Operators of small data rooms and clinics run modular uninterruptible power supplies (UPS) that must stay on while their batteries age. They need a slide-in battery module that one technician can exchange from the front of a live cabinet while other modules carry the load.

The module must meet the cabinet's connector unseen, be drawn home and locked without tools, stop before it can tip out, and refuse to enter upside down. The cabinet must be able to read its identity, temperature and battery condition. It stays on charge indoors, at 0 to 40 °C, and is exchanged whole after three to five years. It is a mid-priced consumable, so cost matters.

We make 20,000 a year. Our works presses, cuts, folds, welds and assembles; regular suppliers mould, cast, machine, forge, extrude, wind springs and build electronics.

Left means left as seen from the back of the cabinet.

| Item | Target or limit |
|---|---|
| Bay, clear | 111 mm wide, 160 mm high |
| Length overall, locked in its bay | 780 mm at most |
| Mass | 27 kg at most |
| Supply | 96 V nominal, 109 V float; 2.5 kW for 5 minutes, down to 80 V |
| Stored energy | 750 Wh or more |
| Cabinet connector | 2 × 4 genderless places at 7.9 mm, between guide posts 52 mm apart; centre 73.5 mm above shelf, 55 mm from module's left face; up to 80 N to mate |
| Connector's scatter against the module, its play in the bay included | 1 mm any way across, 5 mm in depth |
| Lug at bay mouth | 13 mm high, reaching 8.5 mm in from left wall; set along the bay to suit the module |
| Hand force to lock | 70 N at most |
| Handle | 250 N pull; finger room 80 × 40 mm |
| Withdrawal stop | Centre of mass at least 50 mm inside |
| Live contacts | At least 12 mm behind connector's mouth |
| Free vent area | 6,000 mm² or more |
| Moulded plastics | UL 94 V-0 |

---

## What the cabinet asks of the module

1. **Current.** 2.5 kW at 80 V is 31 A. Leads are 10 AWG, the fuse is 32 A and the power contacts are rated 45 A.
2. **Forces.** At the 27 kg limit the module weighs 265 N. With a friction coefficient of 0.6 it drags on the shelf with 159 N. Adding 80 N to part the connector gives 239 N, so the 250 N handle load is a real one.

## Eight blocks in a narrow bay

3. **Blocks.** Eight sealed lead-acid blocks of 12 V and 9 Ah give 96 V and 864 Wh. The 7 Ah size would give only 672 Wh. Lithium cells would be lighter, but need balancing and protection electronics that a mid-priced consumable can't easily carry.
4. **Blocks on end.** A block is 151 × 65 × 94.5 mm. Laid flat in two layers of four, the row is 604 mm long; on end it is 520 mm. With the same three spacers and two cushions, the flat layout makes the module 794 mm long, over the limit. On end it is 710 mm.
5. **Width.** The terminals face left. Two 1 mm walls, 9.5 mm for terminals and leads, 94.5 mm of block and 3 mm of squeezed foam make 109 mm.
6. **Packing.** Blocks vary by about 1 mm in each size. A 5 mm foam strip on the right presses their terminal faces towards the step below and the moulded side rails above, so side loads go through the cases and not the terminals. Two 20 mm cushions, squeezed to 13 mm, clamp the row lengthwise with an estimated 220 N. New, they stay squeezed if the row is 8 mm short, by 3 mm each; how much of that the foam's set leaves after five years is to be tested.

## A case that opens at the terminals

7. **Tray and cover.** A four-walled box with a flat lid would bury the terminals 9.5 mm from a wall, and the push-on connectors go on from below. So the tray's left wall is only 32 mm high, and the cover brings the rest of the left side with it.
8. **The step.** The tray's lower left edge is stepped 16 mm high and 9.5 mm in from the case's left face. It clears the bay's lug by 3 mm in height and 1 mm in width. Upside down, a square corner meets the lug.
9. **Sheet and joints.** Tray and cover are 1 mm galvanised steel, the front panel 2 mm. Blind rivets close the case from outside, with batteries already in it, and leave the zinc whole where welding would burn it. Those in the sliding faces are countersunk.

## Finding a connector nobody can see

10. **Float.** The connector shell hangs on four shoulder screws. Its 9.3 mm holes round 6.5 mm shoulders let it move 1.4 mm any way across.
11. **Depth.** A rigid connector would fail: fully home, the contact blades overlap by about 4 mm, so 5 mm of scatter could leave them open. The shell therefore yields 6 mm against four springs. Each has a rate of 1.95 N/mm (1 mm wire, 8.5 mm mean diameter, 8.5 coils). Together they press with 4 × 1.95 × 12 = 94 N at rest, more than the 80 N to mate, and 141 N fully pushed.
12. **Shroud.** Two round channels take the guide posts. A 30° lead-in and ramped ribs catch a mate about 3 mm off sideways or 2.4 mm in height. The shell is V-0 polycarbonate. A key block fills one place.

## Drawing home, and stopping on the way out

13. **Lever.** Seating takes 159 N of friction plus 141 N of spring, 300 N in all: too much for a push. A lever on an ear of the front panel hooks its nose behind the lug. The nose is 13 mm from the pivot and the tab's middle 71 mm, so the hand gives 300 × 13 / 71 = 55 N, plus friction at the pivot and nose. From 44° the nose draws 13 × sin 44° = 9 mm, which covers contact overlap and depth scatter. A captive thumb screw holds it shut.
14. **Handle.** A hanging 8 mm wire bail stands 19 mm off the panel when idle, less than the lever's 24 mm. With 250 N spread over its 74 mm grip, its bar bends at 3,940 N·mm / 50.3 mm³ = 78 MPa, well within mild steel. At 108 mm it is as wide as the case allows.
15. **Stop.** A fin on the cover's left edge reaches down to 10 mm above the shelf and meets the 13 mm lug after 270 mm of pull. Lifting the module 3 mm frees it. A 12° ramp carries the fin over the lug on the way in.

## Fuse, monitor and gas

16. **Fuse at mid-string.** Once blown, it leaves two halves of about 55 V on float instead of one of 109 V. It stands on posts of the middle spacer, its tags clamped on flanged brass inserts so that no plastic lies in the joint.
17. **Monitor.** A small board beside the fuse is to report identity and mid-string voltage; its circuit is still to be designed. A probe on the third block gives temperature.
18. **Vents.** 576 holes of 4.2 mm in the top give 7,980 mm². The roof pads lie to one side of them, with gaps between for gas.

## How the pieces are made

- Tray and cover: blanked flat in dies, folded on the press brake. They need one bend radius and corner reliefs.
- Front panel, handle keeper, lever: progressive dies, then tumbled. Holes keep clear of bends.
- Shell, mouth cap, spacers, side rails: injection moulded, with draft and even walls. Side cores form the shell's pin holes. One spacer tool serves three places.
- Shoulder screws, cross pins, pivot rivet: cold headed and plated.
- Springs: coiled. Bail: bent wire, zinc plated. Grip: cut from rubber tube.
- Films and thin foam: steel-rule die. Cushions: cut from strip. Board: etched and machine placed.
- Bought: blocks, fuse, contacts and housings, key, probe, terminals, inserts, grommet, clips, rivets, clinch hardware, captive screw.

## Order of assembly

1. Press nuts, spring pilots and earth stud into the tray; rivet its rear corners; fit grommet, liner and foam strip.
2. Stack the wired contacts in the shell and press in the pins. Set the springs, feed the leads through and draw the shell down with its screws. Bolt on the earth lead.
3. Build the front panel with lever and handle, and grease the lever's pivot and nose. Rivet it to both walls of the empty tray, which can then bear the cushions without its cover.
4. Load the end spacers with their cushions, then the blocks.
5. Fit fuse and board to the middle spacer, spread the two groups of blocks and lower it in.
6. Fit probe, clips and links, those of the fuse last.
7. Stick shields, rails and roof pads into the cover, lower it and rivet it. Test voltage, polarity and insulation, stick on the top pad and push the cap over the connector's mouth.

## Check against the brief

| Target | Verdict |
|---|---|
| Bay | Met: 109 × 155.5 mm with the top pad |
| Length | Met with the lever shut and the mouth cap off, as in the bay: 56 + 630 + 24 = 710 mm; open, it adds about 74 mm |
| Mass | Met: 24 kg, of which blocks 20 kg |
| Supply | 96 V met; 109 V float met: 13.6 V a block, within the usual 13.5 to 13.8 V; 5 minutes at 2.5 kW to be tested |
| Energy | Met: 864 Wh |
| Connector place and pattern | Met: centre 73.5 mm up and 55 mm from the left face; 2 × 4 places at 7.9 mm, guide channels 52 mm apart |
| Scatter | Met across (1.4 mm) and in depth (6 mm); capture has nothing to spare in height, so the lead-in must be widened or the shell centred, then tested |
| Locking force | To be tested: 55 N at the tab's middle before friction at the pivot and nose, which at the shelf's 0.6 would take it past 70 N. Both are therefore greased: at 0.15, on radii of 4 mm at the nose and 3 mm at the pivot, it is (300 × 13 + 0.15 × (300 × 4 + 355 × 3)) / 71 = 60 N |
| Handle | Finger room met: 92 × 48 mm; bail met by calculation, riveted panel to be tested |
| Withdrawal stop | Met: about 60 mm (65 mm from the blocks' centre, less a little for the heavier front); the fin's strength to be tested |
| Live contacts | Met: 14.5 mm |
| Vents | Met: 576 × 13.85 = 7,980 mm² of holes. The way to them over the blocks, between the roof pads, is far narrower, 360 × 0.8 = 290 mm² with blocks 1 mm too long; but by IEC 62485-2 the gas of 48 sealed cells on float needs only 28 × 0.05 × 48 × 9 / 1,000 = 0.6 cm², or 60 mm² |
| V-0 | Met by the shell, mouth cap, spacers and side rails, and by the battery cases: ordinary ABS is only HB, so the blocks are ordered in V-0 ABS, which may cost more; other bought plastics to be tested |
| Upside-down entry | Met by step and lug: the square corner overlaps the lug by at least 8.5 − 2 = 6.5 mm, and would have to rise 13 mm where the bay leaves 4.5 mm |
| Exchange in a live cabinet | Not shown: the earth makes first and breaks last, but whether the power contacts may meet and part under current at 109 V has to be worked out from their hot-plug rating; if not, the cabinet must switch the module off first |
| Monitoring | Missed: the model's board has no circuit yet, and the module can't be released without one. To be worked out are how it holds the identity, measures the tap's 55 V, feeds the probe 5 V from the cabinet's 12 V, and sends all readings over one data wire |
| 0 to 40 °C; three to five years on charge | Not shown: life on float about halves for every 10 °C above 20 °C, so three years at a steady 40 °C take blocks with a 12-year design life. None is specified yet; it must be set from the bay's mean temperature, to be asked of the buyer, then tested |
| Cost | Not costed: parts, tools and labour are to be priced for 20,000 a year before release |

Trade-offs I accept, but for the bare contacts until a test finger has been tried on them, and for the capture, the terminals' heating and the nose's clearance, which stay open:

- Nothing centres the shell. Left 1.4 mm high, with a mate 1 mm low, it uses all 2.4 mm of the capture, so the lead-in must be widened or the shell centred.
- The blocks' push-on terminals carry 31 A for minutes. Brass ones have a lasting rating of only about 24 A, so the receptacles are of high-conductivity copper alloy, rated for the fuse's 32 A. Their heating is still to be tested.
- The fuse sits inside a riveted case, so a module that blows it is exchanged whole.
- The contacts are always live, and their recess alone would leave them bare in store and in the hand. A push-on cap, 0.05 mm tight all round the shroud, closes the mouth outside the bay: it comes off just before the module goes in, and goes straight onto the spent one, which is still live; with it off, a test finger must not reach them, which is still to be tried.
- A block 152 mm long leaves the 3 mm roof pads 0.8 mm, squeezed by 73%.
- The open lever's nose passes the lug with only about 0.5 mm to spare. The tolerances from lug to pivot must be added up, and the pivot moved right if they exceed it.

design.py (build123d, millimetres) builds the pieces and their assembly, and ends with product, the parts list, where each made piece names the folder of its shop programs. Its other words: bodies: what moves as one, the first standing still; joins: how the copies of a body hold; joints: a tree, each at 0 in the pose drawn; after: joints that move first; holds_by: the pair that keeps a setting, or hand, or load; stops: copies that meet at the end of a range; springs: their two ends; cables: drawn only; order: each copy with the way it comes from, and how far; show: about six seconds of the product at work; set: formed after fitting; along: threaded on before the wire is fixed; part_of: the larger machine; yearly: how many are made in a year; spec: the ratings, loads, sizes and flows of such a product. Part 1 of 2:

FILE: design.py
"""Hot-swap UPS battery module: eight 12 V blocks in a riveted steel case with a floating rear connector."""
from math import asin, cos, degrees, radians, sin, tan

from build123d import *


# Case; its rear face is y = 0
WIDTH, HEIGHT, SHEET, CORNER_GAP = 109, 155, 1, 0.3
LENGTH, FLANGE = 630, 13
PLATE, PANEL_FLANGE = 2, 16  # front panel, keeper and retainer
RIGHT, LEFT = WIDTH / 2, -WIDTH / 2
STEP_X, STEP_Z, WALL_Z, SKIRT_Z, RELIEF_Z, RELIEF = -45, 16, 152, 21.5, 28.5, 2
UPSTAND_Z, FOOT_Z = 32, 25  # the tray's left wall ends behind the cover, and both ends of the case are riveted to it
GUSSET_Y, GUSSET_Z, GUSSET_FOOT = 33, 56, 12
LIP, LIP_ANGLE, NOTCH, NOTCH_PITCH, TONGUES = 11.5, 50, 12, 136, 5
VENT_D, VENT_PITCH, VENT_ROWS, VENT_COUNT, VENT_AT = 4.2, 5.7, 6, 96, (25.5, 298)
PAD, PAD_AT, FILM = (48, 345), (-25.5, 412), 0.5
REAR, FRONT = Plane.XZ.location, Plane((0, LENGTH, 0), x_dir=(-1, 0, 0), z_dir=(0, 1, 0)).location

# The bay's strike, a lug 13 high at its mouth, stands in the step. The retainer hooks behind it, and a fin
# meets it on the way out, with the centre of mass still on the shelf, until the module is lifted by 3
FIN_Y, FIN_Z, FIN_LAND, FIN_ANGLE = 380, 10, 10, 12

# Blind rivets: domed (ISO 15979) on the ends, countersunk (ISO 15980) in the faces that slide
RIVET_D, RIVET_HOLE, RIVET_HEAD, RIVET_INSET, SINK_D, SINK_ANGLE = 3.2, 3.4, 6.4, 7.7, 5.8, 120
CORNER_RIVETS = [REAR * Pos(RIGHT - RIVET_INSET, 75.5 + 63.5 * i) for i in (-1, 0, 1)]
TOP_RIVET_X, SIDE_RIVET_Y, PANEL_RIVET_Y, PANEL_RIVET_Z = (-32.5, 32.5), [LENGTH / 2 + 147 * i for i in range(-2, 3)], LENGTH - 10, (42, 130)
TOP_RIVETS, PANEL_TOP = ([Pos(x, y, HEIGHT) for x in TOP_RIVET_X] for y in (RIVET_INSET, PANEL_RIVET_Y))
LEFT_RIVETS = [Pos(LEFT, y, 27) * Rot(Y=-90) for y in SIDE_RIVET_Y]
RIGHT_RIVETS = [Pos(RIGHT, y, 147) * Rot(Y=90) for y in SIDE_RIVET_Y[::2]]  # their tails lie beside the spacers, clear of the blocks
PANEL_RIGHT, PANEL_LEFT = ([Pos(way * RIGHT, PANEL_RIVET_Y, z) * Rot(Y=way * 90) for z in PANEL_RIVET_Z] for way in (1, -1))
PANEL_FOOT, REAR_FOOT = ([Pos(LEFT + SHEET, y, FOOT_Z) * Rot(Y=-90)] for y in (PANEL_RIVET_Y, GUSSET_Y))  # in the tray's left wall, under the cover

# Floating mount, in the middle of the tray's width
MOUNT_X, MOUNT_Z, SCREW_GRID, PORT, GROMMET_T, GROMMET_LIP = SHEET / 2, 73.5, (22.5, 112), (52, 21), 1, 2.5
HEAD_D, HEAD_H, HEAD_EDGE, SLOT_W, SLOT_DEPTH, SLOT_ANGLES = 12.7, 4.5, 0.5, 1.8, 2, (80, -17, -24, 81)
SHOULDER_D, THREAD_D, THREAD_PITCH, THREAD_L = 6.5, 4, 0.7, 16  # M4, long enough to start with the springs free
NECK_D, NECK_L, CLINCH_HOLE = 3.1, 1, 5.4  # the shoulders seat on the rear wall, over clinch nuts
FLOAT, YIELD = 1.4, 6  # play each way across the module, and along it
RIDE = FLOAT
SPRING_D, SPRING_WIRE, SPRING_COILS, SPRING_FREE = 9.5, 1, 8.5, 32.5
SPIGOT_D, PILOT_D, PILOT_L = 7.1, 4.2, 4  # each spring sits on a spigot in the shell and, with the float to spare, round a standoff in the wall
EARTH_Z, SERRATED_T, LUG_L, LUG_T, LUG_Z = 33, 0.5, 16.5, 1, 2.8

# Connector shell; the face of its flange is z = 0
BASE, BASE_H, WALL, SKIRT_T, DRAFT, INNER_DRAFT = (42, 128), 6, 2.5, 2, 1, 0.6
CUP_GRID, CUP_R, CUP_H, CUP_GAP, SADDLE_H = (22, 72), 9.7, 11, 3.6, 4.5
SHROUD, SHROUD_H, MOUTH, WINDOW = (32, 63), 44, (25.8, 57), (17, 49)
GUIDE_SPAN, GUIDE_R, GUIDE_BORE_R = 52, 9.5, 6.4
RIB, RIB_H, RIB_SPAN, END_RIB_SPAN, LEDGE, LEDGE_H = (2.8, 2), 41, 24.6, 14, (5, 2.2), 14
LEAD_IN, RIB_RAMP, NICK, NICK_SPAN = 30, 20, 0.8, 49
PIN_Z, PIN_D, PIN_HOLE, PIN_L, PIN_HEAD, PIN_EDGE = 20.5, 2, 1.99, 31.4, (2.7, 1.4), 0.2
EJECTOR_CENTRES, EJECTOR_GRID, EJECTOR_SPAN = (21.5, 111), (12.5, 9.5), 37.5
CAP_DEPTH, CAP_WALL, CAP_GRIP = 8, 1.5, 0.05  # the mouth cap grips the shroud all round
SHOULDER_L = YIELD + BASE_H
SPRING_L = SHOULDER_L + CUP_H - WALL

# Genderless housings for 15 to 45 A contacts; their pin grooves are z = 0
PITCH, COLUMNS, ROWS, KEY_CELL = 7.9, 2, 4, (0, 1)
POWER_CELLS, EARTH_CELL, SIGNAL_CELLS = [(0, 0), (1, 0)], (1, 2), [(1, 3), (0, 3), (0, 2)]  # the housing beside the key is empty
HOUSING_BACK, HOUSING_FACE, HOUSING_TIP = -13.5, 3, 11.1
BARREL_Z, BARREL_L, HOOK_Z, BLADE_W, EARTH_LEAD = -4, 7, 7, 4, 2  # the earth's longer blade makes first and breaks last

# Blocks with F2 tabs (6.35 x 0.8), and what packs them; each size of a block may be 1 off
BLOCK_L, BLOCK_W, BLOCK_H, GROUP, LINER_T = 151, 65, 94.5, 4, 0.18
FACE_X, GROUP_L = STEP_X + SHEET, GROUP * BLOCK_W  # the terminal faces bear on the step below, and on the side rails above
BLOCK_X, BLOCK_Z = FACE_X + BLOCK_H / 2, SHEET + LINER_T + BLOCK_L / 2
TAB_W, TAB_T, TAB_L, TAB_X, TAB_SPAN, TAB_Z, TAB_FREE, RECEPTACLE_L, CRANK = 6.35, 0.8, 10, 63, 45, 99.6, 2.5, 21, 0.8
LINER, SHIELD, CUSHION, CUSHION_T = (92, 590), (GROUP_L, 106), (80, 140), 20
STRIP, STRIP_T, STRIP_Z, ROOF_PAD, ROOF_PAD_T, ROOF_PAD_X = (12, 580), 5, 24, (44, 40), 3, -15
RAIL_H, RAIL_DEPTH, RAIL_WALL, RAIL_Z, BUTTRESS = 11, FACE_X - LEFT - SHEET - 0.2, 1.5, 147, (40, 9)

# Spacers, fuse with offset bolted tags (BS 88-2, size A1) and monitor board
SPACER, SPACER_H, SPACER_WALL, SPACER_DRAFT, SPACER_RIB_H, SPACER_RIBS = 27, 152.4, 2, 0.75, 16, 60
RIM, RIM_R, RIM_X, RIM_GAP = (82, 141), 24, -5.5, 56
GROUP_Y = [(SHEET + LENGTH - PLATE + SPACER) / 2 - i * (GROUP_L + SPACER) for i in (1, 0)]  # the row lies midway between its cushions
FUSE_D, FUSE_L, FUSE_TAGS, FUSE_TAG_T, FUSE_BOLTS, FUSE_HOLE, FUSE_X = 14, 34.5, (11, 55), 0.8, 44.5, 4.8, 15
POST_H, INSERT_D, INSERT_L = 9, 5, 6
COLLAR_D, COLLAR_T = 7, 0.8  # the fuse's tags bear on the inserts' flanges, so that no plastic lies in the clamp
BOARD, BOARD_R, BOARD_T, BOARD_AT, BOARD_SCREWS, BOSS_H = (46, 34), 2, 1.6, (-3, 49), 36, 10.5
WIRE_X = [4.6 * (i - 1.5) for i in range(4)]  # 5 V, data and ground of the probe, and the tap at mid-string
SOLDER_Y, EYE_Y, EYE_D = -0.4, -13, 2.6  # each wire passes through an eye that takes the pull off its solder joint
HEADER, HEADER_Y, HEADER_PITCH, SOCKET_DEPTH, SIGNAL_PLUG = (11.5, 9.9, 6.1), -9.5, 2.5, 5.5, (7.8, 8.3, 4.1)  # JST XH, 3 ways

# Leads, 10 AWG and 22 AWG; 2.5 kW draws 31 A when the string has fallen to 80 V
POWER, SIGNAL, LINK_Z, PROBE_Z, HARNESS_Z, RETURN_Z, PROBE = 4.2, 1.6, 102, 86, 70, 42, (10, 20, 5)
DUCT_X = FACE_X + BLOCK_H - TAB_Z + CRANK  # they run beside the blocks, above the step

# Handle
BAIL_D, BAIL_W, BAIL_DROP, BAIL_R, BAIL_GAP, BAIL_Z, BAIL_PLAY = 8, 100, 64, 12, 24, 118, 0.3
GRIP_D, GRIP_BORE, GRIP_L, KEEPER, KEEPER_RIVETS = 19, BAIL_D - 0.2, 74, (78, 46), (58, 34)
BAIL_REST = degrees(asin(((GRIP_D - BAIL_D) / 2 - BAIL_PLAY) / BAIL_DROP))

# Retainer: a lever on an ear of the front panel; its nose draws the module home over the last 9, at 6 to 1
NOSE_L, NOSE_R, HUB_R, LEVER_L, LEVER_OPEN, LEVER_TAB = 13, 4, 7.5, 86, 70, (30, 30)
LEVER_X, LEVER_OUT, EAR_W, EAR_Z = -37, NOSE_L * sin(radians(LEVER_OPEN)) + NOSE_R, 24, 5
PIVOT_D, PIVOT_SHANK, PIVOT_HEAD, PIVOT_TAIL, PIVOT_PLAY, WASHER_T = 6, 5, (11, 2), (7.5, 1.5), 0.2, 1.6
THUMB_X, THUMB_Z, THUMB_L, THUMB_TURNS, FERRULE_HOLE, FERRULE_H = 31, 26, 13.5, 7, 7.9, 7
LEVER_Z, PIVOT_L = EAR_Z + WASHER_T, WASHER_T + PLATE + PIVOT_PLAY

ON_BASE = (Align.CENTER, Align.CENTER, Align.MIN)
HANGING = (Align.CENTER, Align.CENTER, Align.MAX)
ALONG_X = (Align.MIN, Align.CENTER, Align.CENTER)
DOWNWARD = Plane((0, 0, 0), x_dir=(1, 0, 0), z_dir=(0, 0, -1))


def folded(plane, start, end, corners, t=SHEET):
    """Sheet whose middle line runs through corners, from start to end along the plane's normal; inside radius t."""
    points = [Vector(corner) for corner in corners]
    with BuildLine() as middle:
        last = points[0]
        for before, corner, after in zip(points, points[1:], points[2:]):
            into, out = (corner - before).normalized(), (after - corner).normalized()
            setback = 1.5 * t * tan(radians(into.get_angle(out) / 2))
            leg = Line(last, corner - into * setback)
            last = TangentArc(leg @ 1, corner + out * setback, tangent=into) @ 1
        Line(last, points[-1])
    with BuildPart() as strip:
        with BuildSketch(plane.offset(start)):
            for side in (Side.LEFT, Side.RIGHT):
                make_face(middle.wire().offset_2d(t / 2, side=side).edges())
        extrude(amount=end - start)
    return strip.part


def punch(places, d=RIVET_HOLE):
    with Locations(*places):
        Hole(d / 2, 2 * PLATE)


def countersink(places):
    with Locations(*places):
        CounterSinkHole(RIVET_HOLE / 2, SINK_D / 2, 2 * PLATE, SINK_ANGLE)


def make_tray():
    half, bend, lap = SHEET / 2, 2 * SHEET, SHEET + CORNER_GAP
    side, heel, toe = LEFT + SHEET + lap, GUSSET_Y - GUSSET_FOOT / 2, GUSSET_Y + GUSSET_FOOT / 2
    left, right, foot, edge, top = side + bend, RIGHT - 4, STEP_X + 2.5, RIGHT - 2.5, HEIGHT - SHEET - half
    with BuildPart() as tray:
        # floor, right wall and stepped left wall, notched for the rear wall's flange
        add(folded(Plane.XZ, -LENGTH, -lap - bend, [
            (LEFT + SHEET + half, UPSTAND_Z), (LEFT + SHEET + half, STEP_Z + half), (STEP_X + half, STEP_Z + half),
            (STEP_X + half, half), (RIGHT - half, half), (RIGHT - half, WALL_Z)]))
        with Locations((LEFT, 0, RELIEF_Z)):
            Box(FLANGE, 2 * (FLANGE + SHEET), FLANGE, align=ON_BASE, mode=Mode.SUBTRACT)
        # the left wall ends behind the front panel, which it locates, and takes the retainer's thrust on its edge
        with Locations((LEFT, LENGTH, 0)):
            Box(2 * (foot - LEFT), 2 * PLATE, HEIGHT, align=ON_BASE, mode=Mode.SUBTRACT)
        # a long corner relief lets the brake's punch pass the rear wall's flanges
        with Locations((RIGHT, 0, 0)):
            Box(2 * (RIGHT - edge), 2 * (FLANGE + RELIEF), bend + half, align=ON_BASE, mode=Mode.SUBTRACT)
        # rear wall, with an ear that closes the step
        with BuildSketch(Plane.XZ) as wall:
            Polygon((foot, bend), (edge, bend), (edge, WALL_Z - SHEET), (right, WALL_Z - SHEET), (right, WALL_Z), (left, WALL_Z),
                    (left, RELIEF_Z), (LEFT + SHEET, RELIEF_Z), (LEFT + SHEET, STEP_Z), (STEP_X, STEP_Z),
                    (STEP_X, SHEET + RELIEF), (foot, SHEET + RELIEF), align=None)
            fillet(wall.vertices().sort_by_distance((LEFT, STEP_Z))[0], bend)
        extrude(amount=-SHEET)
        # its folds to the floor and to its top and left flanges; the right wall's flange lies behind it
        add(folded(Plane.YZ, foot, edge, [(FLANGE, half), (half, half), (half, FLANGE)]))
        add(folded(Plane.YZ, left, right, [(half, top - FLANGE), (half, top), (FLANGE, top)]))
        add(folded(Plane.XY, RELIEF_Z + RELIEF, WALL_Z - RELIEF, [(STEP_X, half), (side + half, half), (side + half, FLANGE)]))  # set in to lap the left wall
        add(folded(Plane.XY, bend + half, WALL_Z, [(RIGHT - FLANGE, lap + half), (RIGHT - half, lap + half), (RIGHT - half, FLANGE)]))
        # the left flange runs on as a gusset, riveted inside the left wall, and holds the rear wall upright against the cushions
        with BuildSketch(Plane.YZ.offset(side)) as gusset:
            arch, sole = RELIEF_Z + RELIEF, FOOT_Z - GUSSET_FOOT / 2
            Polygon((FLANGE, GUSSET_Z), (FLANGE, arch), (heel, arch), (heel, sole), (toe, sole), (toe, UPSTAND_Z), align=None)
            fillet(gusset.vertices().filter_by_position(Axis.X, heel, toe), RELIEF)
        extrude(amount=SHEET)
        punch(CORNER_RIVETS + TOP_RIVETS + LEFT_RIVETS)
        countersink(RIGHT_RIVETS + PANEL_RIGHT + PANEL_FOOT + REAR_FOOT)
        # earth stud, wire port, clinch nuts and spring pilots behind the connector
        punch([REAR * Pos(MOUNT_X, EARTH_Z)], THREAD_D)
        with BuildSketch(Plane.XZ), Locations((MOUNT_X, MOUNT_Z)):
            SlotOverall(*PORT, rotation=90)
            for grid, d in ((SCREW_GRID, CLINCH_HOLE), (CUP_GRID, PILOT_D)):
                with GridLocations(*grid, 2, 2):
                    Circle(d / 2)
        extrude(amount=-SHEET, mode=Mode.SUBTRACT)
    return tray.part


def make_cover():
    half, top, slope = SHEET / 2, HEIGHT - SHEET / 2, radians(LIP_ANGLE)
    tongue, left, right = RIGHT - SHEET - half, LEFT + 2.5, RIGHT - 3.5
    with BuildPart() as cover:
        add(folded(Plane.XZ, -LENGTH, -SHEET, [(LEFT + half, SKIRT_Z), (LEFT + half, top), (tongue, top), (tongue, HEIGHT - FLANGE)]))
        # the withdrawal stop reaches down into the step; its ramp rides in over the strike
        with BuildSketch(Plane.YZ.offset(LEFT)) as fin:
            heel = FIN_Y - FIN_LAND
            Polygon((FIN_Y, FIN_Z), (FIN_Y, SKIRT_Z), (heel - (SKIRT_Z - FIN_Z) / tan(radians(FIN_ANGLE)), SKIRT_Z), (heel, FIN_Z), align=None)
            fillet(fin.vertices().group_by(Axis.Y)[0], SHEET)
        extrude(amount=SHEET)
        # the sloping lip leads the case into its bay
        add(folded(Plane.YZ, left, right, [(FLANGE, top), (-half, top), (-half - LIP * cos(slope), top - LIP * sin(slope))]))
        # notches part the right flange into tongues that tuck in behind the tray's wall
        with Locations(*[(RIGHT, NOTCH_PITCH * i, HEIGHT) for i in range(TONGUES)]):
            Box(2 * (RIGHT - right), NOTCH, FLANGE, align=HANGING, mode=Mode.SUBTRACT)
        punch(RIGHT_RIVETS)
        countersink(TOP_RIVETS + LEFT_RIVETS + PANEL_TOP + PANEL_LEFT)
        with Locations((*VENT_AT, HEIGHT)), GridLocations(VENT_PITCH, VENT_PITCH, VENT_ROWS, VENT_COUNT):
            Hole(VENT_D / 2, 2 * SHEET)
    return cover.part


def make_front_panel():
    half, bend = PLATE / 2, 2 * PLATE
    side, top, y = RIGHT - SHEET, HEIGHT - SHEET, LENGTH - half
    edge, ear_x, step_z, ear_z, slit_z = side - bend, STEP_X + EAR_W, STEP_Z + 2 * SHEET, EAR_Z + PLATE, UPSTAND_Z + SHEET
    with BuildPart() as panel:
        with BuildSketch(Plane.XZ.offset(-LENGTH)):
            Polygon((ear_x + RELIEF, SHEET), (edge, SHEET), (edge, top - bend), (-edge, top - bend), (-edge, slit_z), (SHEET - edge, slit_z),
                    (SHEET - edge, step_z), (STEP_X, step_z), (STEP_X, ear_z), (ear_x + RELIEF, ear_z), align=None)
            with Locations((0, BAIL_Z)), GridLocations(*KEEPER_RIVETS, 2, 2):
                Circle(RIVET_HOLE / 2, mode=Mode.SUBTRACT)
            with Locations((THUMB_X, THUMB_Z)):
                Circle(CLINCH_HOLE / 2, mode=Mode.SUBTRACT)
        extrude(amount=PLATE)
        # flanges for both walls of the tray, and for the cover's side and top
        for x, low, high in ((side - half, SHEET + RELIEF, top - FLANGE), (SHEET + half - side, step_z, slit_z - RELIEF), (half - side, slit_z, top - FLANGE)):
            add(folded(Plane.XY, low, high, [(0.8 * x, y), (x, y), (x, LENGTH - PANEL_FLANGE)], PLATE))
        add(folded(Plane.YZ, -edge, edge, [(y, top - FLANGE), (y, top - half), (LENGTH - PANEL_FLANGE, top - half)], PLATE))
        punch(PANEL_TOP + PANEL_RIGHT + PANEL_LEFT + PANEL_FOOT)
        # ear for the retainer
        add(folded(Plane.YZ, STEP_X, ear_x, [(y, step_z), (y, EAR_Z - half), (LENGTH + LEVER_OUT + HUB_R, EAR_Z - half)], PLATE))
        fillet(panel.edges().filter_by(Axis.Z).group_by(Axis.Y)[-1], 5)
        punch([Pos(LEVER_X, LENGTH + LEVER_OUT, EAR_Z)], PIVOT_SHANK + 0.1)
    return panel.part


def make_keeper():
    half, x, y = PLATE / 2, KEEPER[0] / 2, KEEPER[1] / 2
    side, crown = BAIL_D / 2 + BAIL_PLAY + half, BAIL_D + 2 * BAIL_PLAY + half
    with BuildPart() as keeper:
        add(folded(Plane.YZ, -x, x, [(-y, half), (-side, half), (-side, crown), (side, crown), (side, half), (y, half)], PLATE))
        corners = keeper.edges().filter_by(Axis.Z).group_by(Axis.Y)
        fillet(corners[0] + corners[-1], 3)
        with GridLocations(*KEEPER_RIVETS, 2, 2):
            Hole(RIVET_HOLE / 2)
    return keeper.part


def make_bail():
    x = BAIL_W / 2
    with BuildPart() as bail:
        with BuildLine():
            FilletPolyline((BAIL_GAP / 2, 0), (x, 0), (x, -BAIL_DROP), (-x, -BAIL_DROP), (-x, 0), (-BAIL_GAP / 2, 0), radius=BAIL_R)
        with BuildSketch(Plane.YZ.offset(BAIL_GAP / 2)):
            Circle(BAIL_D / 2)
        sweep()
    return bail.part


def make_grip():  # leaves 92 x 48 for the fingers
    return turned((GRIP_D, -GRIP_L / 2, GRIP_L / 2), bore=GRIP_BORE)


def make_retainer():  # open, its nose lies clear of the step; shut, the thumb screw holds its tab on the panel
    half, (wide, high) = PLATE / 2, LEVER_TAB
    with BuildPart() as retainer:
        with BuildSketch():
            with Locations((-HUB_R, 0)):
                SlotOverall(LEVER_L + HUB_R, 2 * HUB_R, align=(Align.MIN, Align.CENTER))
            SlotCenterToCenter(2 * NOSE_L, 2 * NOSE_R)
            Circle((PIVOT_D + PIVOT_PLAY) / 2, mode=Mode.SUBTRACT)
        extrude(amount=PLATE)
        add(folded(Plane.YZ, LEVER_L - wide, LEVER_L, [(0, half), (half - LEVER_OUT, half), (half - LEVER_OUT, high)], PLATE))
        fillet(retainer.edges().filter_by(Axis.Y).group_by(Axis.Z)[-1], 5)
        punch([Pos(THUMB_X - LEVER_X, -LEVER_OUT, THUMB_Z - LEVER_Z) * REAR], FERRULE_HOLE)
    return retainer.part


def make_pivot_rivet(tail=PIVOT_TAIL):  # as set; its shoulder leaves the retainer free
    return turned((tail[0], -PLATE - tail[1], -PLATE), (PIVOT_SHANK, -PLATE, 0), (PIVOT_D, 0, PIVOT_L), (PIVOT_HEAD[0], PIVOT_L, PIVOT_L + PIVOT_HEAD[1]))

def cups(inset, crown_r):
    """The shell's four spring cups or, inset by a wall, the rooms in them."""
    x, y, r, inner = CUP_GRID[0] / 2, CUP_GRID[1] / 2, CUP_R - inset, CUP_GAP / 2 + inset
    with BuildPart() as body:
        with BuildSketch(Plane.XY.offset(-inset)) as outline:
            with BuildLine():
                Polyline((x, y + r), (inner, y + r), (inner, y - r), (x, y - r))
                CenterArc((x, y), r, -90, 180)
            make_face()
            fillet(outline.vertices().group_by(Axis.X)[0], crown_r + 1)
        extrude(amount=CUP_H, taper=2 * DRAFT)
        fillet(body.edges().group_by(Axis.Z)[-1], crown_r)
        mirror(about=Plane.YZ)
        mirror(about=Plane.XZ)
    return body.part

def spring_rooms():  # each has a short hollow spigot for its spring
    back, spigot = Plane.XY.offset(-WALL), SPIGOT_D / 2
    with BuildPart() as rooms:
        add(cups(WALL, 1))
        with BuildSketch(back):
            Rectangle(CUP_GRID[0] - 6, CUP_GRID[1] + 13)
        extrude(amount=SADDLE_H, taper=3)
        # the shroud keeps its wall
        with BuildSketch(DOWNWARD.offset(-CUP_H)):
            Rectangle(BASE[0], MOUTH[1] + 3.6)
        extrude(amount=CUP_H + WALL, taper=DRAFT, mode=Mode.SUBTRACT)
        with BuildSketch(DOWNWARD.offset(-CUP_H)), GridLocations(0, GUIDE_SPAN, 1, 2):
            Circle(GUIDE_BORE_R + 2.2)
        extrude(amount=CUP_H + WALL, taper=DRAFT, mode=Mode.SUBTRACT)
        with Locations((0, 0, CUP_H - WALL)), GridLocations(*CUP_GRID, 2, 2):
            Cone(spigot - 0.2, spigot, PILOT_L, align=HANGING, mode=Mode.SUBTRACT)
            Cone(spigot - 1.35, spigot - 1.5, PILOT_L, align=HANGING)
    return rooms.part


def steering_ribs():
    """They steer the mating half; with the mouth's lead-in, their ramps catch it 3 to either side and 2.4 up or down."""
    ends = DOWNWARD.offset(-RIB_H)
    with BuildPart() as ribs:
        with BuildSketch():
            with GridLocations(RIB_SPAN, PITCH, 2, ROWS + 2):
                Rectangle(*RIB)
            with Locations(*GridLocations(END_RIB_SPAN, MOUTH[1], 2, 2), *GridLocations(0, GUIDE_SPAN + 2 * GUIDE_BORE_R - 0.6, 1, 2)):
                Rectangle(*RIB, rotation=90)
        extrude(amount=RIB_H, taper=INNER_DRAFT)
        with BuildSketch(ends):
            Rectangle(*MOUTH)
        with BuildSketch(ends), GridLocations(0, GUIDE_SPAN, 1, 2):
            Circle(GUIDE_BORE_R)
        extrude(amount=PITCH, taper=RIB_RAMP, mode=Mode.SUBTRACT)
    return ribs.part


def make_shell():
    back, mouth, ledge_span = Plane.XY.offset(-BASE_H), DOWNWARD.offset(-SHROUD_H), COLUMNS * PITCH + LEDGE[0] + 0.1
    with BuildPart() as shell:
        # shroud with two guide channels, blended into the spring cups and the saddles between them
        with BuildSketch():
            RectangleRounded(*SHROUD, 4.3)
        extrude(amount=SHROUD_H, taper=DRAFT)
        with BuildSketch(), GridLocations(0, GUIDE_SPAN, 1, 2):
            Circle(GUIDE_R)
        extrude(amount=SHROUD_H, taper=DRAFT)
        fillet(shell.edges(Select.NEW).group_by(SortBy.LENGTH)[-1], 1.8)
        fillet(shell.edges().group_by(Axis.Z)[-1], 0.5)
        add(cups(0, 3.5))
        fillet(shell.edges(Select.NEW).filter_by_position(Axis.Z, 0.1, SHROUD_H), 1.5)
        with BuildSketch():
            Rectangle(CUP_GRID[0] / 2, CUP_GRID[1] + 2 * CUP_R - 1.4)
        extrude(amount=SADDLE_H, taper=3)
        # flange: blended all round, then trimmed to its outline
        Box(*[2 * size for size in BASE], BASE_H, align=HANGING)
        fillet(shell.faces().filter_by(Plane.XY).sort_by(Axis.Z)[1].inner_wires()[0].edges(), 0.8)
        with BuildSketch(back):
            RectangleRounded(*BASE, 3)
        extrude(amount=2 * SHROUD_H, taper=DRAFT, mode=Mode.INTERSECT)
        # a round-backed rib rises from each end of the flange to the shroud
        for way in (1, -1):
            with BuildSketch(Plane.XZ.offset(way * (BASE[1] / 2 - 0.3))) as rib:
                Polygon((-1.4, 0.5 - BASE_H), (1.4, 0.5 - BASE_H), (1, WALL), (-1, WALL), align=None)
                fillet(rib.vertices().group_by(Axis.Y)[-1], 0.9)
            extrude(amount=(BASE[1] - GUIDE_SPAN) / 2 - GUIDE_BORE_R - 1, dir=(0, way, 0.11))
        # mouth with a lead-in, and four nicks in its rim
        with BuildSketch(mouth):
            RectangleRounded(*MOUTH, 1.5)
        extrude(amount=SHROUD_H, taper=INNER_DRAFT, mode=Mode.SUBTRACT)
        with BuildSketch(mouth), GridLocations(0, GUIDE_SPAN, 1, 2):
            Circle(GUIDE_BORE_R)
        extrude(amount=SHROUD_H, taper=INNER_DRAFT, mode=Mode.SUBTRACT)
        rim = shell.faces().sort_by(Axis.Z)[-1]
        chamfer(rim.inner_wires()[0].edges(), FLOAT, angle=90 - LEAD_IN, reference=rim)
        with Locations((0, 0, SHROUD_H)), GridLocations(0, NICK_SPAN, 1, 2):
            Cylinder(NICK / 2, BASE[0], rotation=(0, 90, 0), mode=Mode.SUBTRACT)
        # ribs, ledges that centre the stack of housings, and bosses for the pins
        add(steering_ribs())
        with BuildSketch() as ledges, GridLocations(ledge_span, PITCH, 2, ROWS):
            Rectangle(*LEDGE)
        extrude(amount=LEDGE_H, taper=INNER_DRAFT)
        with BuildSketch(), GridLocations(RIB_SPAN + PIN_D, PITCH, 2, ROWS + 1):
            Circle(2.1)
        extrude(amount=PIN_Z + WALL, taper=INNER_DRAFT)
        with Locations((0, 0, PIN_Z)), GridLocations(0, PITCH, 1, ROWS + 1):
            Cylinder(PIN_HOLE / 2, BASE[0], rotation=(0, 90, 0), mode=Mode.SUBTRACT)
        # cored from behind
        with BuildSketch(back):
            RectangleRounded(*[size - 2 * SKIRT_T for size in BASE], 1)
        extrude(amount=BASE_H - WALL, taper=DRAFT, mode=Mode.SUBTRACT)
        fillet(shell.faces().filter_by(Plane.XY).sort_by(Axis.Z)[1].edges(), 0.6)
        add(spring_rooms(), mode=Mode.SUBTRACT)
        # window for the leads, and the wide holes in which it floats
        with BuildSketch():
            RectangleRounded(*WINDOW, 0.5)
            add(ledges.sketch, mode=Mode.SUBTRACT)
            with GridLocations(*SCREW_GRID, 2, 2):
                Circle(SHOULDER_D / 2 + FLOAT)
        extrude(amount=-WALL, mode=Mode.SUBTRACT)
        # sunk ejector pads
        with BuildSketch():
            with GridLocations(*EJECTOR_CENTRES, 2, 2), GridLocations(*EJECTOR_GRID, 2, 2):
                Circle(2.2)
            with Locations((0, PITCH / 2)), GridLocations(EJECTOR_SPAN, PITCH, 2, 3):
                Circle(1.6)
        with BuildSketch(Plane.XY.offset(CUP_H)), GridLocations(*CUP_GRID, 2, 2):
            Circle(3.2)
        extrude(amount=-0.25, mode=Mode.SUBTRACT)
    return shell.part


def make_mouth_cap():  # covers the live contacts outside the bay; drawn in the shell's place
    edge = SHROUD_H - CAP_DEPTH
    grown = CAP_WALL - CAP_GRIP - edge * tan(radians(DRAFT))
    # its inside is the shroud's outline, a little tight
    with BuildPart() as core:
        with BuildSketch():
            RectangleRounded(*[size - 2 * CAP_GRIP for size in SHROUD], 4.3 - CAP_GRIP)
        extrude(amount=SHROUD_H, taper=DRAFT)
        with BuildSketch(), GridLocations(0, GUIDE_SPAN, 1, 2):
            Circle(GUIDE_R - CAP_GRIP)
        extrude(amount=SHROUD_H, taper=DRAFT)
        fillet(core.edges(Select.NEW).group_by(SortBy.LENGTH)[-1], 1.8 + CAP_GRIP)
    with BuildPart() as cap:
        with BuildSketch(Plane.XY.offset(edge)):
            RectangleRounded(*[size + 2 * grown for size in SHROUD], 4.3 + grown)
            with GridLocations(0, GUIDE_SPAN, 1, 2):
                Circle(GUIDE_R + grown)
        extrude(amount=CAP_DEPTH + CAP_WALL)
        add(core.part, mode=Mode.SUBTRACT)
    return cap.part


def make_shoulder_screw():  # a locking patch on its thread keeps it tight
    with BuildPart() as screw:
        Cylinder(HEAD_D / 2, HEAD_H, align=ON_BASE)
        chamfer(screw.edges().sort_by(Axis.Z)[-1], HEAD_EDGE)
        Cylinder(SHOULDER_D / 2, SHOULDER_L, align=HANGING)
        Cylinder(NECK_D / 2, SHOULDER_L + NECK_L, align=HANGING)
        with Locations((0, 0, -SHOULDER_L - NECK_L)):
            Cylinder(THREAD_D / 2, THREAD_L - NECK_L, align=HANGING)
        with Locations((0, 0, HEAD_H)):
            Box(2 * HEAD_D, SLOT_W, SLOT_DEPTH, align=HANGING, mode=Mode.SUBTRACT)
    return screw.part


def make_pin():  # a knurl under the head holds it; drawn plain
    with BuildPart() as pin:
        Cylinder(PIN_HEAD[0] / 2, PIN_HEAD[1], align=ON_BASE)
        Cylinder(PIN_D / 2, PIN_L, align=HANGING)
        ends = pin.edges().sort_by(Axis.Z)
        chamfer([ends[0], ends[-1]], PIN_EDGE)
    return pin.part


def make_spring():  # a coil, drawn as a tube of its fitted length
    return turned((SPRING_D, 0, SPRING_L), bore=SPRING_D - 2 * SPRING_WIRE)


def make_spacer():  # one moulding serves at both ends, and in the middle with the fuse and the board
    web, top, depth = Plane.XY.offset(SPACER_WALL), DOWNWARD.offset(-SPACER), SPACER - SPACER_WALL
    with BuildPart() as spacer:
        # rim, with a gap through which the leads leave; its round corners give the top rivets room to be set
        with BuildSketch(web), Locations((RIM_X, 0)):
            RectangleRounded(*RIM, RIM_R)
        extrude(amount=depth, taper=SPACER_DRAFT)
        with BuildSketch(top), Locations((RIM_X, 0)):
            RectangleRounded(*[size - 2 * SPACER_WALL for size in RIM], RIM_R - SPACER_WALL)
        extrude(amount=depth, taper=SPACER_DRAFT, mode=Mode.SUBTRACT)
        with BuildSketch(top), Locations((RIM_X - RIM[0] / 2, 0)):
            Rectangle(10, RIM_GAP)
        extrude(amount=depth, taper=SPACER_DRAFT, mode=Mode.SUBTRACT)
        # ribs, posts that carry the fuse in free air, and bosses for the board
        with BuildSketch(web), Locations((RIM_X, 0)), GridLocations(0, SPACER_RIBS, 1, 2):
            Rectangle(RIM[0] - SPACER_WALL, 1.6)
        extrude(amount=SPACER_RIB_H - SPACER_WALL, taper=SPACER_DRAFT)
        with BuildSketch(web), Locations((FUSE_X, 0)), GridLocations(0, FUSE_BOLTS, 1, 2):
            Circle(INSERT_D)
        extrude(amount=POST_H - SPACER_WALL, taper=SPACER_DRAFT)
        with BuildSketch(web), Locations(BOARD_AT), GridLocations(BOARD_SCREWS, 0, 2, 1):
            Circle(3.1)
        extrude(amount=BOSS_H - SPACER_WALL, taper=SPACER_DRAFT)
        # the web is as wide as a block, and reaches from floor to roof
        with BuildSketch():
            RectangleRounded(BLOCK_H, SPACER_H, 3)
        extrude(amount=SPACER_WALL)
        roots = spacer.edges().filter_by_position(Axis.Z, SPACER_WALL - 0.1, SPACER_WALL + 0.1)
        fillet(roots - spacer.faces().sort_by_distance((0, SPACER_H / 2 - 1, SPACER_WALL))[0].outer_wire().edges(), 0.55)
        with Locations((*BOARD_AT, BOSS_H)), GridLocations(BOARD_SCREWS, 0, 2, 1):
            Hole(1.15, BOSS_H - SPACER_WALL)
        with Locations((FUSE_X, 0, POST_H)), GridLocations(0, FUSE_BOLTS, 1, 2):
            Hole(INSERT_D / 2, POST_H - SPACER_WALL)
    return spacer.part


def make_side_rail():  # in the cover's corner: a hollow buttress stops each block above its terminals, and gas rises between them
    depth = RAIL_DEPTH - RAIL_WALL
    with BuildPart() as rail:
        with BuildSketch():
            RectangleRounded(GROUP_L, RAIL_H, 2)
        extrude(amount=RAIL_WALL)
        with BuildSketch(Plane.XY.offset(RAIL_WALL)), GridLocations(BLOCK_W, 0, GROUP, 1):
            RectangleRounded(*BUTTRESS, 2.5)
        extrude(amount=depth, taper=DRAFT)
        fillet(rail.edges().group_by(Axis.Z)[-1], RAIL_WALL)
        with BuildSketch(), GridLocations(BLOCK_W, 0, GROUP, 1):
            RectangleRounded(*[size - 2 * RAIL_WALL for size in BUTTRESS], 1)
        extrude(amount=depth, taper=DRAFT, mode=Mode.SUBTRACT)
    return rail.part


def make_board():
    with BuildPart() as board:
        with BuildSketch():
            RectangleRounded(*BOARD, BOARD_R)
            with GridLocations(BOARD_SCREWS, 0, 2, 1):
                Circle(1.6, mode=Mode.SUBTRACT)
            with Locations(*[(x, EYE_Y) for x in WIRE_X]):
                Circle(EYE_D / 2, mode=Mode.SUBTRACT)
        extrude(amount=BOARD_T)
    return board.part


def die_cut(size, t):
    with BuildPart() as piece:
        with BuildSketch():
            RectangleRounded(*size, 1.5)
        extrude(amount=t)
    return piece.part


def make_top_pad():
    return die_cut(PAD, FILM)


def make_liner():
    return die_cut(LINER, LINER_T)


def make_shield():
    return die_cut(SHIELD, FILM)


def make_foam_strip():  # drawn free; squeezed by 40%, it presses the blocks onto their side stops, away from the cover's tongues
    return die_cut(STRIP, STRIP_T)


def make_roof_pad():  # drawn free; squeezed by 40%, each holds two blocks down, and gas passes between them to the vents
    return die_cut(ROOF_PAD, ROOF_PAD_T)


def make_cushion():  # drawn free; squeezed by 35%, the two clamp the row with 220 N and take up 8 mm either way
    with BuildPart() as cushion:
        Box(*CUSHION, CUSHION_T, align=HANGING)
    return cushion.part


# Bought parts

def turned(*steps, bore=0):
    """A round part from steps of (diameter, from, to)."""
    with BuildPart() as part:
        for d, z0, z1 in steps:
            with Locations((0, 0, z0)):
                Cylinder(d / 2, z1 - z0, align=ON_BASE)
        if bore:
            Hole(bore / 2)
    return part.part


def make_rivet(grip, flush=False):  # as set
    r, head, mandrel, bulb, tail = RIVET_D / 2, (SINK_D if flush else RIVET_HEAD) / 2, 1.1, 2.2, -grip - 2.6
    with BuildPart() as rivet:
        with BuildSketch(Plane.XZ):
            with BuildLine():
                body = Polyline((mandrel, 0 if flush else 0.9), (mandrel, -grip), (0, -grip), (0, tail), (r, tail), (bulb, tail + 1.2), (bulb, -grip), (r, -grip))
                if flush:
                    Polyline(body @ 1, (r, (r - head) / tan(radians(SINK_ANGLE / 2))), (head, 0), body @ 0)
                else:
                    TangentArc(body @ 0, Polyline(body @ 1, (r, 0), (head, 0), (head, 0.2)) @ 1, tangent=(1, 0))
            make_face()
        revolve()
    return rivet.part


def make_key():
    with BuildPart() as key:
        with BuildSketch(Plane.XY.offset(HOUSING_BACK)):
            RectangleRounded(PITCH, PITCH, 0.4)
        extrude(amount=HOUSING_FACE - HOUSING_BACK)
        chamfer(key.edges().group_by(Axis.Z)[-1], 0.2)
        with GridLocations(0, PITCH, 1, 2):
            Cylinder(PIN_D / 2 + 0.05, PITCH, rotation=(0, 90, 0), mode=Mode.SUBTRACT)
    return key.part


def make_housing():  # drawn without its dovetails and leaf spring
    with BuildPart() as housing:
        add(make_key())
        # hood and tongue
        with BuildSketch(Plane.XY.offset(HOUSING_FACE)):
            with Locations((0.2, 0)):
                Rectangle(3.5, 7.4, align=(Align.MIN, Align.CENTER))
                Rectangle(2.85, 6, align=(Align.MIN, Align.CENTER), mode=Mode.SUBTRACT)
            with Locations((-1.7, 0)):
                RectangleRounded(2.6, 5.7, 0.4)
        extrude(amount=HOUSING_TIP - HOUSING_FACE)
        with Locations((1.9, 0, HOUSING_FACE)), GridLocations(0, 3.4, 1, 2):  # ejector marks inside the hood
            Hole(0.7, 0.15)
        # room for the contact's barrel, blade and hook
        with Locations((0, 0, BARREL_Z)):
            Cylinder(2.5, BARREL_Z - HOUSING_BACK, align=HANGING, mode=Mode.SUBTRACT)
            Box(0.8, BLADE_W + 0.2, HOUSING_TIP - BARREL_Z, align=ON_BASE, mode=Mode.SUBTRACT)
        with Locations((-0.4, 0, HOOK_Z)):
            Box(0.9, BLADE_W + 0.2, HOUSING_TIP - HOOK_Z, align=ON_BASE, mode=Mode.SUBTRACT)
    return housing.part


def make_contact(lead=0):
    with BuildPart() as contact:
        add(turned((4.6, BARREL_Z - BARREL_L, BARREL_Z)))
        with BuildSketch(Plane.XZ):
            Polygon((-0.4, BARREL_Z), (0.2, BARREL_Z), (0.2, HOOK_Z + lead + 0.8), (-0.4, HOOK_Z + lead + 2),
                    (-0.8, HOOK_Z + lead + 0.6), (-0.8, HOOK_Z), (-0.4, HOOK_Z), align=None)
        extrude(amount=BLADE_W / 2, both=True)
    return contact.part


def make_block():
    with BuildPart() as block:
        with BuildSketch():
            RectangleRounded(BLOCK_L, BLOCK_W, 3)
        extrude(amount=BLOCK_H)
        fillet(block.edges().group_by(Axis.Z)[-1], 1)  # the lid's moulded edge lies in the tray's bend
        for y in (-TAB_SPAN / 2, TAB_SPAN / 2):
            add(folded(Plane.XZ, y - TAB_W / 2, y + TAB_W / 2, [(TAB_X, BLOCK_H), (TAB_X, TAB_Z), (TAB_X - TAB_L, TAB_Z)], TAB_T))
    return block.part


def make_fuse():
    with BuildPart() as fuse:
        with BuildSketch():
            RectangleRounded(*FUSE_TAGS, 2)
            with GridLocations(0, FUSE_BOLTS, 1, 2):
                Circle(FUSE_HOLE / 2, mode=Mode.SUBTRACT)
        extrude(amount=FUSE_TAG_T)
        with Locations((0, 0, (FUSE_D + FUSE_TAG_T) / 2)):
            Cylinder(FUSE_D / 2, FUSE_L, rotation=(90, 0, 0))
    return fuse.part


def make_header():  # its mouth is x = 0; pins and friction lock are drawn as a socket tighter than the plug
    with BuildPart() as header:
        Box(*HEADER, align=ALONG_X)
        Box(SOCKET_DEPTH, *[size - 0.06 for size in SIGNAL_PLUG[1:]], align=ALONG_X, mode=Mode.SUBTRACT)
    return header.part


def make_receptacle():  # its rolled springs are drawn as a slot tighter than the tab
    with BuildPart() as receptacle:
        with BuildSketch():
            RectangleRounded(9.4, 4.4, 1.2)
            Rectangle(TAB_W, TAB_T - 0.06, mode=Mode.SUBTRACT)
        extrude(amount=TAB_L)
        with Locations((0, CRANK, TAB_L)):  # the barrel lies toward the block
            Cylinder(3, RECEPTACLE_L - TAB_L, align=ON_BASE)
    return receptacle.part


def make_ring_terminal():
    with BuildPart() as terminal:
        with BuildSketch():
            Circle(4.5)
            Rectangle(9, 4, align=(Align.MAX, Align.CENTER))
            Circle(2.15, mode=Mode.SUBTRACT)
        extrude(amount=LUG_T)
        with Locations((-LUG_L, 0, LUG_Z)):
            Cylinder(2.7, 9, rotation=(0, 90, 0), align=ON_BASE)
    return terminal.part


def make_cable_clip():
    with BuildPart() as clip:
        Box(13, 13, 2, align=ON_BASE)
        with BuildSketch(Plane.XZ), Locations((0, FACE_X - DUCT_X)):
            Circle(3.6)
            Circle(2.3, mode=Mode.SUBTRACT)
            Rectangle(4, 3, align=(Align.MIN, Align.CENTER), mode=Mode.SUBTRACT)
        extrude(amount=3, both=True)
    return clip.part


def make_lock_nut():
    with BuildPart() as nut:
        with BuildSketch():
            RegularPolygon(3.5, 6, major_radius=False)
        extrude(amount=3.2)
        Cylinder(3.3, 5, align=ON_BASE)
        Hole(THREAD_D / 2)
    return nut.part


def make_grommet():
    with BuildPart() as grommet:
        with BuildSketch(Plane.XY, Plane.XY.offset(-SHEET - GROMMET_T)):
            SlotOverall(*[size + 2 * GROMMET_LIP for size in PORT], rotation=90)
        extrude(amount=GROMMET_T)
        with BuildSketch():
            SlotOverall(*PORT, rotation=90)
        extrude(amount=-SHEET)
        with BuildSketch():
            SlotOverall(*[size - 2 * GROMMET_T for size in PORT], rotation=90)
        extrude(amount=SHEET + GROMMET_T, both=True, mode=Mode.SUBTRACT)
    return grommet.part


# Places
MOUNT, EARTH = REAR * Pos(MOUNT_X, MOUNT_Z), REAR * Pos(MOUNT_X, EARTH_Z) * Rot(X=180)
PLUG, LUG = MOUNT * Pos(0, RIDE, SHOULDER_L), EARTH * Pos(Z=SHEET + SERRATED_T) * Rot(Z=180)
BAIL = FRONT * Pos(0, BAIL_Z, BAIL_D / 2 + BAIL_PLAY) * Rot(X=-BAIL_REST)
LEVER, THUMB = Pos(LEVER_X, LENGTH + LEVER_OUT, EAR_Z), FRONT * Pos(-THUMB_X, THUMB_Z)
SCREWS = [MOUNT * at for at in GridLocations(*SCREW_GRID, 2, 2)]
SPRINGS = [MOUNT * at for at in GridLocations(*CUP_GRID, 2, 2)]
CELLS = {(c, r): PLUG * Pos((c - (COLUMNS - 1) / 2) * PITCH, (r - (ROWS - 1) / 2) * PITCH, PIN_Z) for r in range(ROWS) for c in range(COLUMNS)}
SPACERS = [Pos(BLOCK_X, y, SHEET + LINER_T + SPACER_H / 2) * REAR * Rot(X=turn)
           for y, turn in ((SHEET + SPACER, 0), (GROUP_Y[1], 0), (LENGTH - PLATE - SPACER, 180))]
CARD, FUSE = SPACERS[1] * Pos(*BOARD_AT, BOSS_H), SPACERS[1] * Pos(FUSE_X, 0, POST_H + COLLAR_T)
SOCKET = CARD * Pos(-BOARD[0] / 2, HEADER_Y, BOARD_T + HEADER[2] / 2)
FUSE_ENDS = [FUSE * Pos(0, way * FUSE_BOLTS / 2, FUSE_TAG_T) for way in (1, -1)]
BLOCKS = [Pos(FACE_X + BLOCK_H, y + (i + 0.5) * BLOCK_W, BLOCK_Z) * Rot(Y=-90) for y in GROUP_Y for i in range(GROUP)]
TABS = [at * Pos(TAB_X - TAB_FREE, way * TAB_SPAN / 2, TAB_Z) * Rot(Y=-90) * Rot(Z=90) for at in BLOCKS for way in (-1, 1)]  # each block's minus and plus

CLIPS = [at * Pos(z - BLOCK_Z, 0, BLOCK_H) for z, blocks in ((RETURN_Z, BLOCKS[2::2]), (HARNESS_Z, BLOCKS[1:GROUP:2])) for at in blocks]
SENSOR = BLOCKS[2] * Pos(PROBE_Z - BLOCK_Z, 0, BLOCK_H + PROBE[2] / 2)

if __name__ == "__main__":
    rivet, handle_rivet = make_rivet(2 * SHEET + CORNER_GAP), make_rivet(2 * PLATE)
    flush_rivet, panel_rivet = make_rivet(2 * SHEET, flush=True), make_rivet(SHEET + PLATE, flush=True)
    housing, contact, pin, screw, spring = make_housing(), make_contact(), make_pin(), make_shoulder_screw(), make_spring()
    block, receptacle, spacer, shield, rail = make_block(), make_receptacle(), make_spacer(), make_shield(), make_side_rail()
    clinch_nut, serrated = turned((CLINCH_HOLE, -0.9, 0), (7.9, 0, 2), bore=THREAD_D), turned((8, 0, SERRATED_T), bore=4.3)
    board_screw, fuse_screw = turned((2.9, -9.5, 0), (5.5, 0, 2.4)), turned((THREAD_D, -8, 0), (8, 0, 3.1))
    insert = turned((INSERT_D, -COLLAR_T - INSERT_L, -COLLAR_T), (COLLAR_D, -COLLAR_T, 0), bore=THREAD_D)  # drawn without its knurl
    stud = turned((THREAD_D, 0, 10))  # drawn without the ribbed head that is sunk flush into the sheet
    assembly = Compound(children=[
        make_tray(),  # Tray-1
        make_cover(),  # Cover-1
        make_front_panel(),  # Front panel-1

        Pos(*PAD_AT, HEIGHT) * make_top_pad(),  # Top pad-1
        *[at * rivet for at in CORNER_RIVETS],  # Rivet
        *[at * flush_rivet for at in TOP_RIVETS + RIGHT_RIVETS + LEFT_RIVETS],  # Flush rivet
        *[FRONT * Pos(0, BAIL_Z, PLATE) * at * handle_rivet for at in GridLocations(*KEEPER_RIVETS, 2, 2)],  # Handle rivet
        *[at * panel_rivet for at in PANEL_TOP + PANEL_RIGHT + PANEL_LEFT + PANEL_FOOT],  # Panel rivet
        REAR_FOOT[0] * make_rivet(2 * SHEET + CORNER_GAP, flush=True),  # Gusset rivet-1
        PLUG * make_shell(),  # Connector shell-1
        PLUG * make_mouth_cap(),  # Mouth cap-1
        *[at * housing for cell, at in CELLS.items() if cell != KEY_CELL],  # Contact housing
        *[CELLS[cell] * contact for cell in POWER_CELLS],  # Power contact
        CELLS[EARTH_CELL] * make_contact(EARTH_LEAD),  # Earth contact-1
        *[CELLS[cell] * contact for cell in SIGNAL_CELLS],  # Signal contact
        CELLS[KEY_CELL] * make_key(),  # Key block-1
        *[PLUG * Pos(PIN_L / 2, 0, PIN_Z) * at * Rot(Y=90) * pin for at in GridLocations(0, PITCH, 1, ROWS + 1)],  # Cross pin
        *[at * Pos(Z=SHOULDER_L) * Rot(Z=angle) * screw for at, angle in zip(SCREWS, SLOT_ANGLES)],  # Shoulder screw
        *[at * Pos(0, RIDE) * spring for at in SPRINGS],  # Spring
        *[at * Pos(Z=-SHEET) * turned((PILOT_D, 0, PILOT_L), bore=3) for at in SPRINGS],  # Spring pilot
        *[at * Rot(X=180) * Pos(Z=SHEET) * clinch_nut for at in SCREWS],  # Clinch nut
        MOUNT * make_grommet(),  # Grommet-1
        EARTH * stud,  # Earth stud-1
        EARTH * Pos(Z=SHEET) * serrated,  # Serrated washer-1
        *[at * make_ring_terminal() for at in (LUG, *FUSE_ENDS)],  # Ring terminal
        LUG * Pos(Z=LUG_T) * make_lock_nut(),  # Lock nut-1
        Pos(BLOCK_X, LENGTH / 2, SHEET) * make_liner(),  # Liner-1
        *[at * spacer for at in SPACERS],  # Spacer
        CARD * make_board(),  # Monitor board-1
        *[CARD * Pos(Z=BOARD_T) * at * board_screw for at in GridLocations(BOARD_SCREWS, 0, 2, 1)],  # Board screw
        SOCKET * make_header(),  # Board header-1
        SOCKET * Pos(SOCKET_DEPTH - SIGNAL_PLUG[0] / 2, 0) * Box(*SIGNAL_PLUG),  # Signal plug-1
        SENSOR * Box(*PROBE),  # Temperature probe-1
        FUSE * make_fuse(),  # Fuse-1
        *[at * Pos(Z=-FUSE_TAG_T) * insert for at in FUSE_ENDS],  # Insert
        *[at * Pos(Z=LUG_T) * serrated for at in FUSE_ENDS],  # Serrated washer
        *[at * Pos(Z=LUG_T + SERRATED_T) * fuse_screw for at in FUSE_ENDS],  # Fuse screw
        *[at * make_cushion() for at in SPACERS[::2]],  # Cushion
        *[at * block for at in BLOCKS],  # Battery
        *[at * receptacle for at in TABS],  # Receptacle
        *[at * make_cable_clip() for at in CLIPS],  # Cable clip
        *[Plane.YZ.offset(LEFT + SHEET).location * Pos(y + GROUP_L / 2, RAIL_Z) * rail for y in GROUP_Y],  # Side rail
        *[Plane.YZ.offset(LEFT + SHEET).location * Pos(y + GROUP_L / 2, RAIL_Z - (RAIL_H + SHIELD[1]) / 2) * shield for y in GROUP_Y],  # Terminal shield
        *[Pos(ROOF_PAD_X, at.position.Y + BLOCK_W / 2, HEIGHT - SHEET - ROOF_PAD_T) * make_roof_pad() for at in BLOCKS[::2]],  # Roof pad
        Pos(RIGHT - SHEET, LENGTH / 2, STRIP_Z) * Rot(Y=-90) * make_foam_strip(),  # Foam strip-1
        FRONT * Pos(0, BAIL_Z) * make_keeper(),  # Handle keeper-1
        BAIL * make_bail(),  # Handle-1
        BAIL * Pos(0, -BAIL_DROP) * Rot(Y=90) * make_grip(),  # Grip-1
        LEVER * turned((12, 0, WASHER_T), bore=6.4),  # Washer-1
        LEVER * Pos(Z=WASHER_T) * make_retainer(),  # Retainer-1
        LEVER * make_pivot_rivet(),  # Pivot rivet-1
        THUMB * Pos(Z=-PLATE) * Rot(X=180) * clinch_nut,  # Clinch nut-5
        THUMB * Pos(Z=PLATE) * turned((FERRULE_HOLE, -0.9, 0), (10.5, 0, FERRULE_H), bore=4.2),  # Screw ferrule-1
        THUMB * Pos(Z=PLATE + FERRULE_H) * turned((THREAD_D, -THUMB_L, 0), (13, 0, 5)),  # Thumb screw-1
    ])


def copies(name, first, last):
    return [f"{name}-{i}" for i in range(first, last + 1)]


def made(folder, material, finish):
    return {"folder": folder, "material": material, "finish": finish}


def bought(name, material, finish, grams):
    return {"bought": name, "material": material, "finish": finish, "grams": grams}


def put(way, travel, *names):
    return {"put": list(names), "from": way, "travel": travel}


def point(place, x=0, y=0, z=0):
    return list((place * Pos(x, y, z)).position)


def wire(d, colour, start, via, end):
    """An insulated lead from one terminal to another, through (point, heading) pairs in the case."""
    return {"d": d, "finish": f"{colour} plastic", "through": [*start, *[["case", list(at), list(way)] for at, way in via], *end]}


def from_pole(cell):  # drawn fast at the grommet; the lead slides through it as the plug yields
    """Out of a contact's barrel and through the grommet."""
    return [["plug", point(CELLS[cell], z=BARREL_Z - BARREL_L), TO_FRONT], ["case", point(CELLS[cell], z=-PIN_Z - SHOULDER_L - SHEET), TO_FRONT]]


def to_board(x):
    """Through an eye, and from behind into the solder pad."""
    return [["case", point(CARD, x, EYE_Y, z), TO_FRONT] for z in (BOARD_T, 0)] + [["case", point(CARD, x, SOLDER_Y), TO_REAR]]


def crimp(receptacle, way):
    return [["case", point(receptacle, 0, CRANK, RECEPTACLE_L), way]]


def ring(terminal, way):
    return [["case", point(terminal, -LUG_L, 0, LUG_Z), way]]


UP, DOWN, TO_LEFT, TO_RIGHT, TO_REAR, TO_FRONT = [0, 0, 1], [0, 0, -1], [-1, 0, 0], [1, 0, 0], [0, -1, 0], [0, 1, 0]
STEEL, HEADED, SHELL_BLACK = ("galvanised steel DX51D", "zinc steel"), ("cold-heading steel C10C", "nickel"), "#23272f plastic"
DOMED, FLUSH = ({n: {**bought(f"blind rivet {kind}, 3.2 x {n}", "steel", "zinc steel", 0.5), "set": True} for n in (6, 8)}
                for kind in ("ISO 15979, dome head", "ISO 15980, countersunk"))
CAPTIVE_SCREW = bought("captive panel screw M4, knurled knob, spring-loaded in a self-clinching ferrule", "steel", "zinc steel", 4)
HOUSINGS = {cell: f"Contact housing-{i}" for i, cell in enumerate((cell for cell in CELLS if cell != KEY_CELL), 1)}
CONTACTS = dict(zip([*POWER_CELLS, EARTH_CELL, *SIGNAL_CELLS], [*copies("Power contact", 1, 2), "Earth contact-1", *copies("Signal contact", 1, 3)]))
PINS, SHELL_ON_SCREW = copies("Cross pin", 1, ROWS + 1), ["Connector shell-1", "Shoulder screw-1"]
SIDE_PARTS, ROOF_PADS = copies("Terminal shield", 1, 2) + copies("Side rail", 1, 2), copies("Roof pad", 1, len(BLOCKS) // 2)
POCKET_Y, UNSCREWED = GROUP_Y[1] - SPACER, 360 * THUMB_TURNS

product = {
    "name": "UPS battery module, 96 V 9 Ah",
    "yearly": 20000,
    "part_of": "modular uninterruptible power supply",
    "pieces": {
        "Tray": made("tray", *STEEL),
        "Cover": made("cover", *STEEL),
        "Front panel": made("front_panel", *STEEL),
        "Handle keeper": made("keeper", *STEEL),
        "Retainer": made("retainer", *STEEL),
        "Pivot rivet": {**made("pivot_rivet", "cold-heading steel C10C", "zinc steel"), "set": True},
        "Handle": made("bail", "mild steel S235", "zinc steel"),
        "Grip": made("grip", "rubber EPDM", "black rubber"),
        "Connector shell": made("shell", "PC V0", SHELL_BLACK),
        "Mouth cap": made("mouth_cap", "PC-ABS V0", "#a03c3c plastic"),
        "Spacer": made("spacer", "PBT-GF30 V0", "black plastic"),
        "Side rail": made("side_rail", "PC-ABS V0", "black plastic"),
        "Shoulder screw": made("shoulder_screw", *HEADED),
        "Cross pin": made("pin", *HEADED),
        "Spring": made("spring", "spring steel", "blackened steel"),
        "Monitor board": made("board", "FR4", "green"),
        "Top pad": made("top_pad", "PC V0", "#94989a plastic"),
        "Liner": made("liner", "PC V0", "black plastic"),
        "Terminal shield": made("shield", "PC V0", "black plastic"),
        "Foam strip": made("foam_strip", "foam", "black foam"),
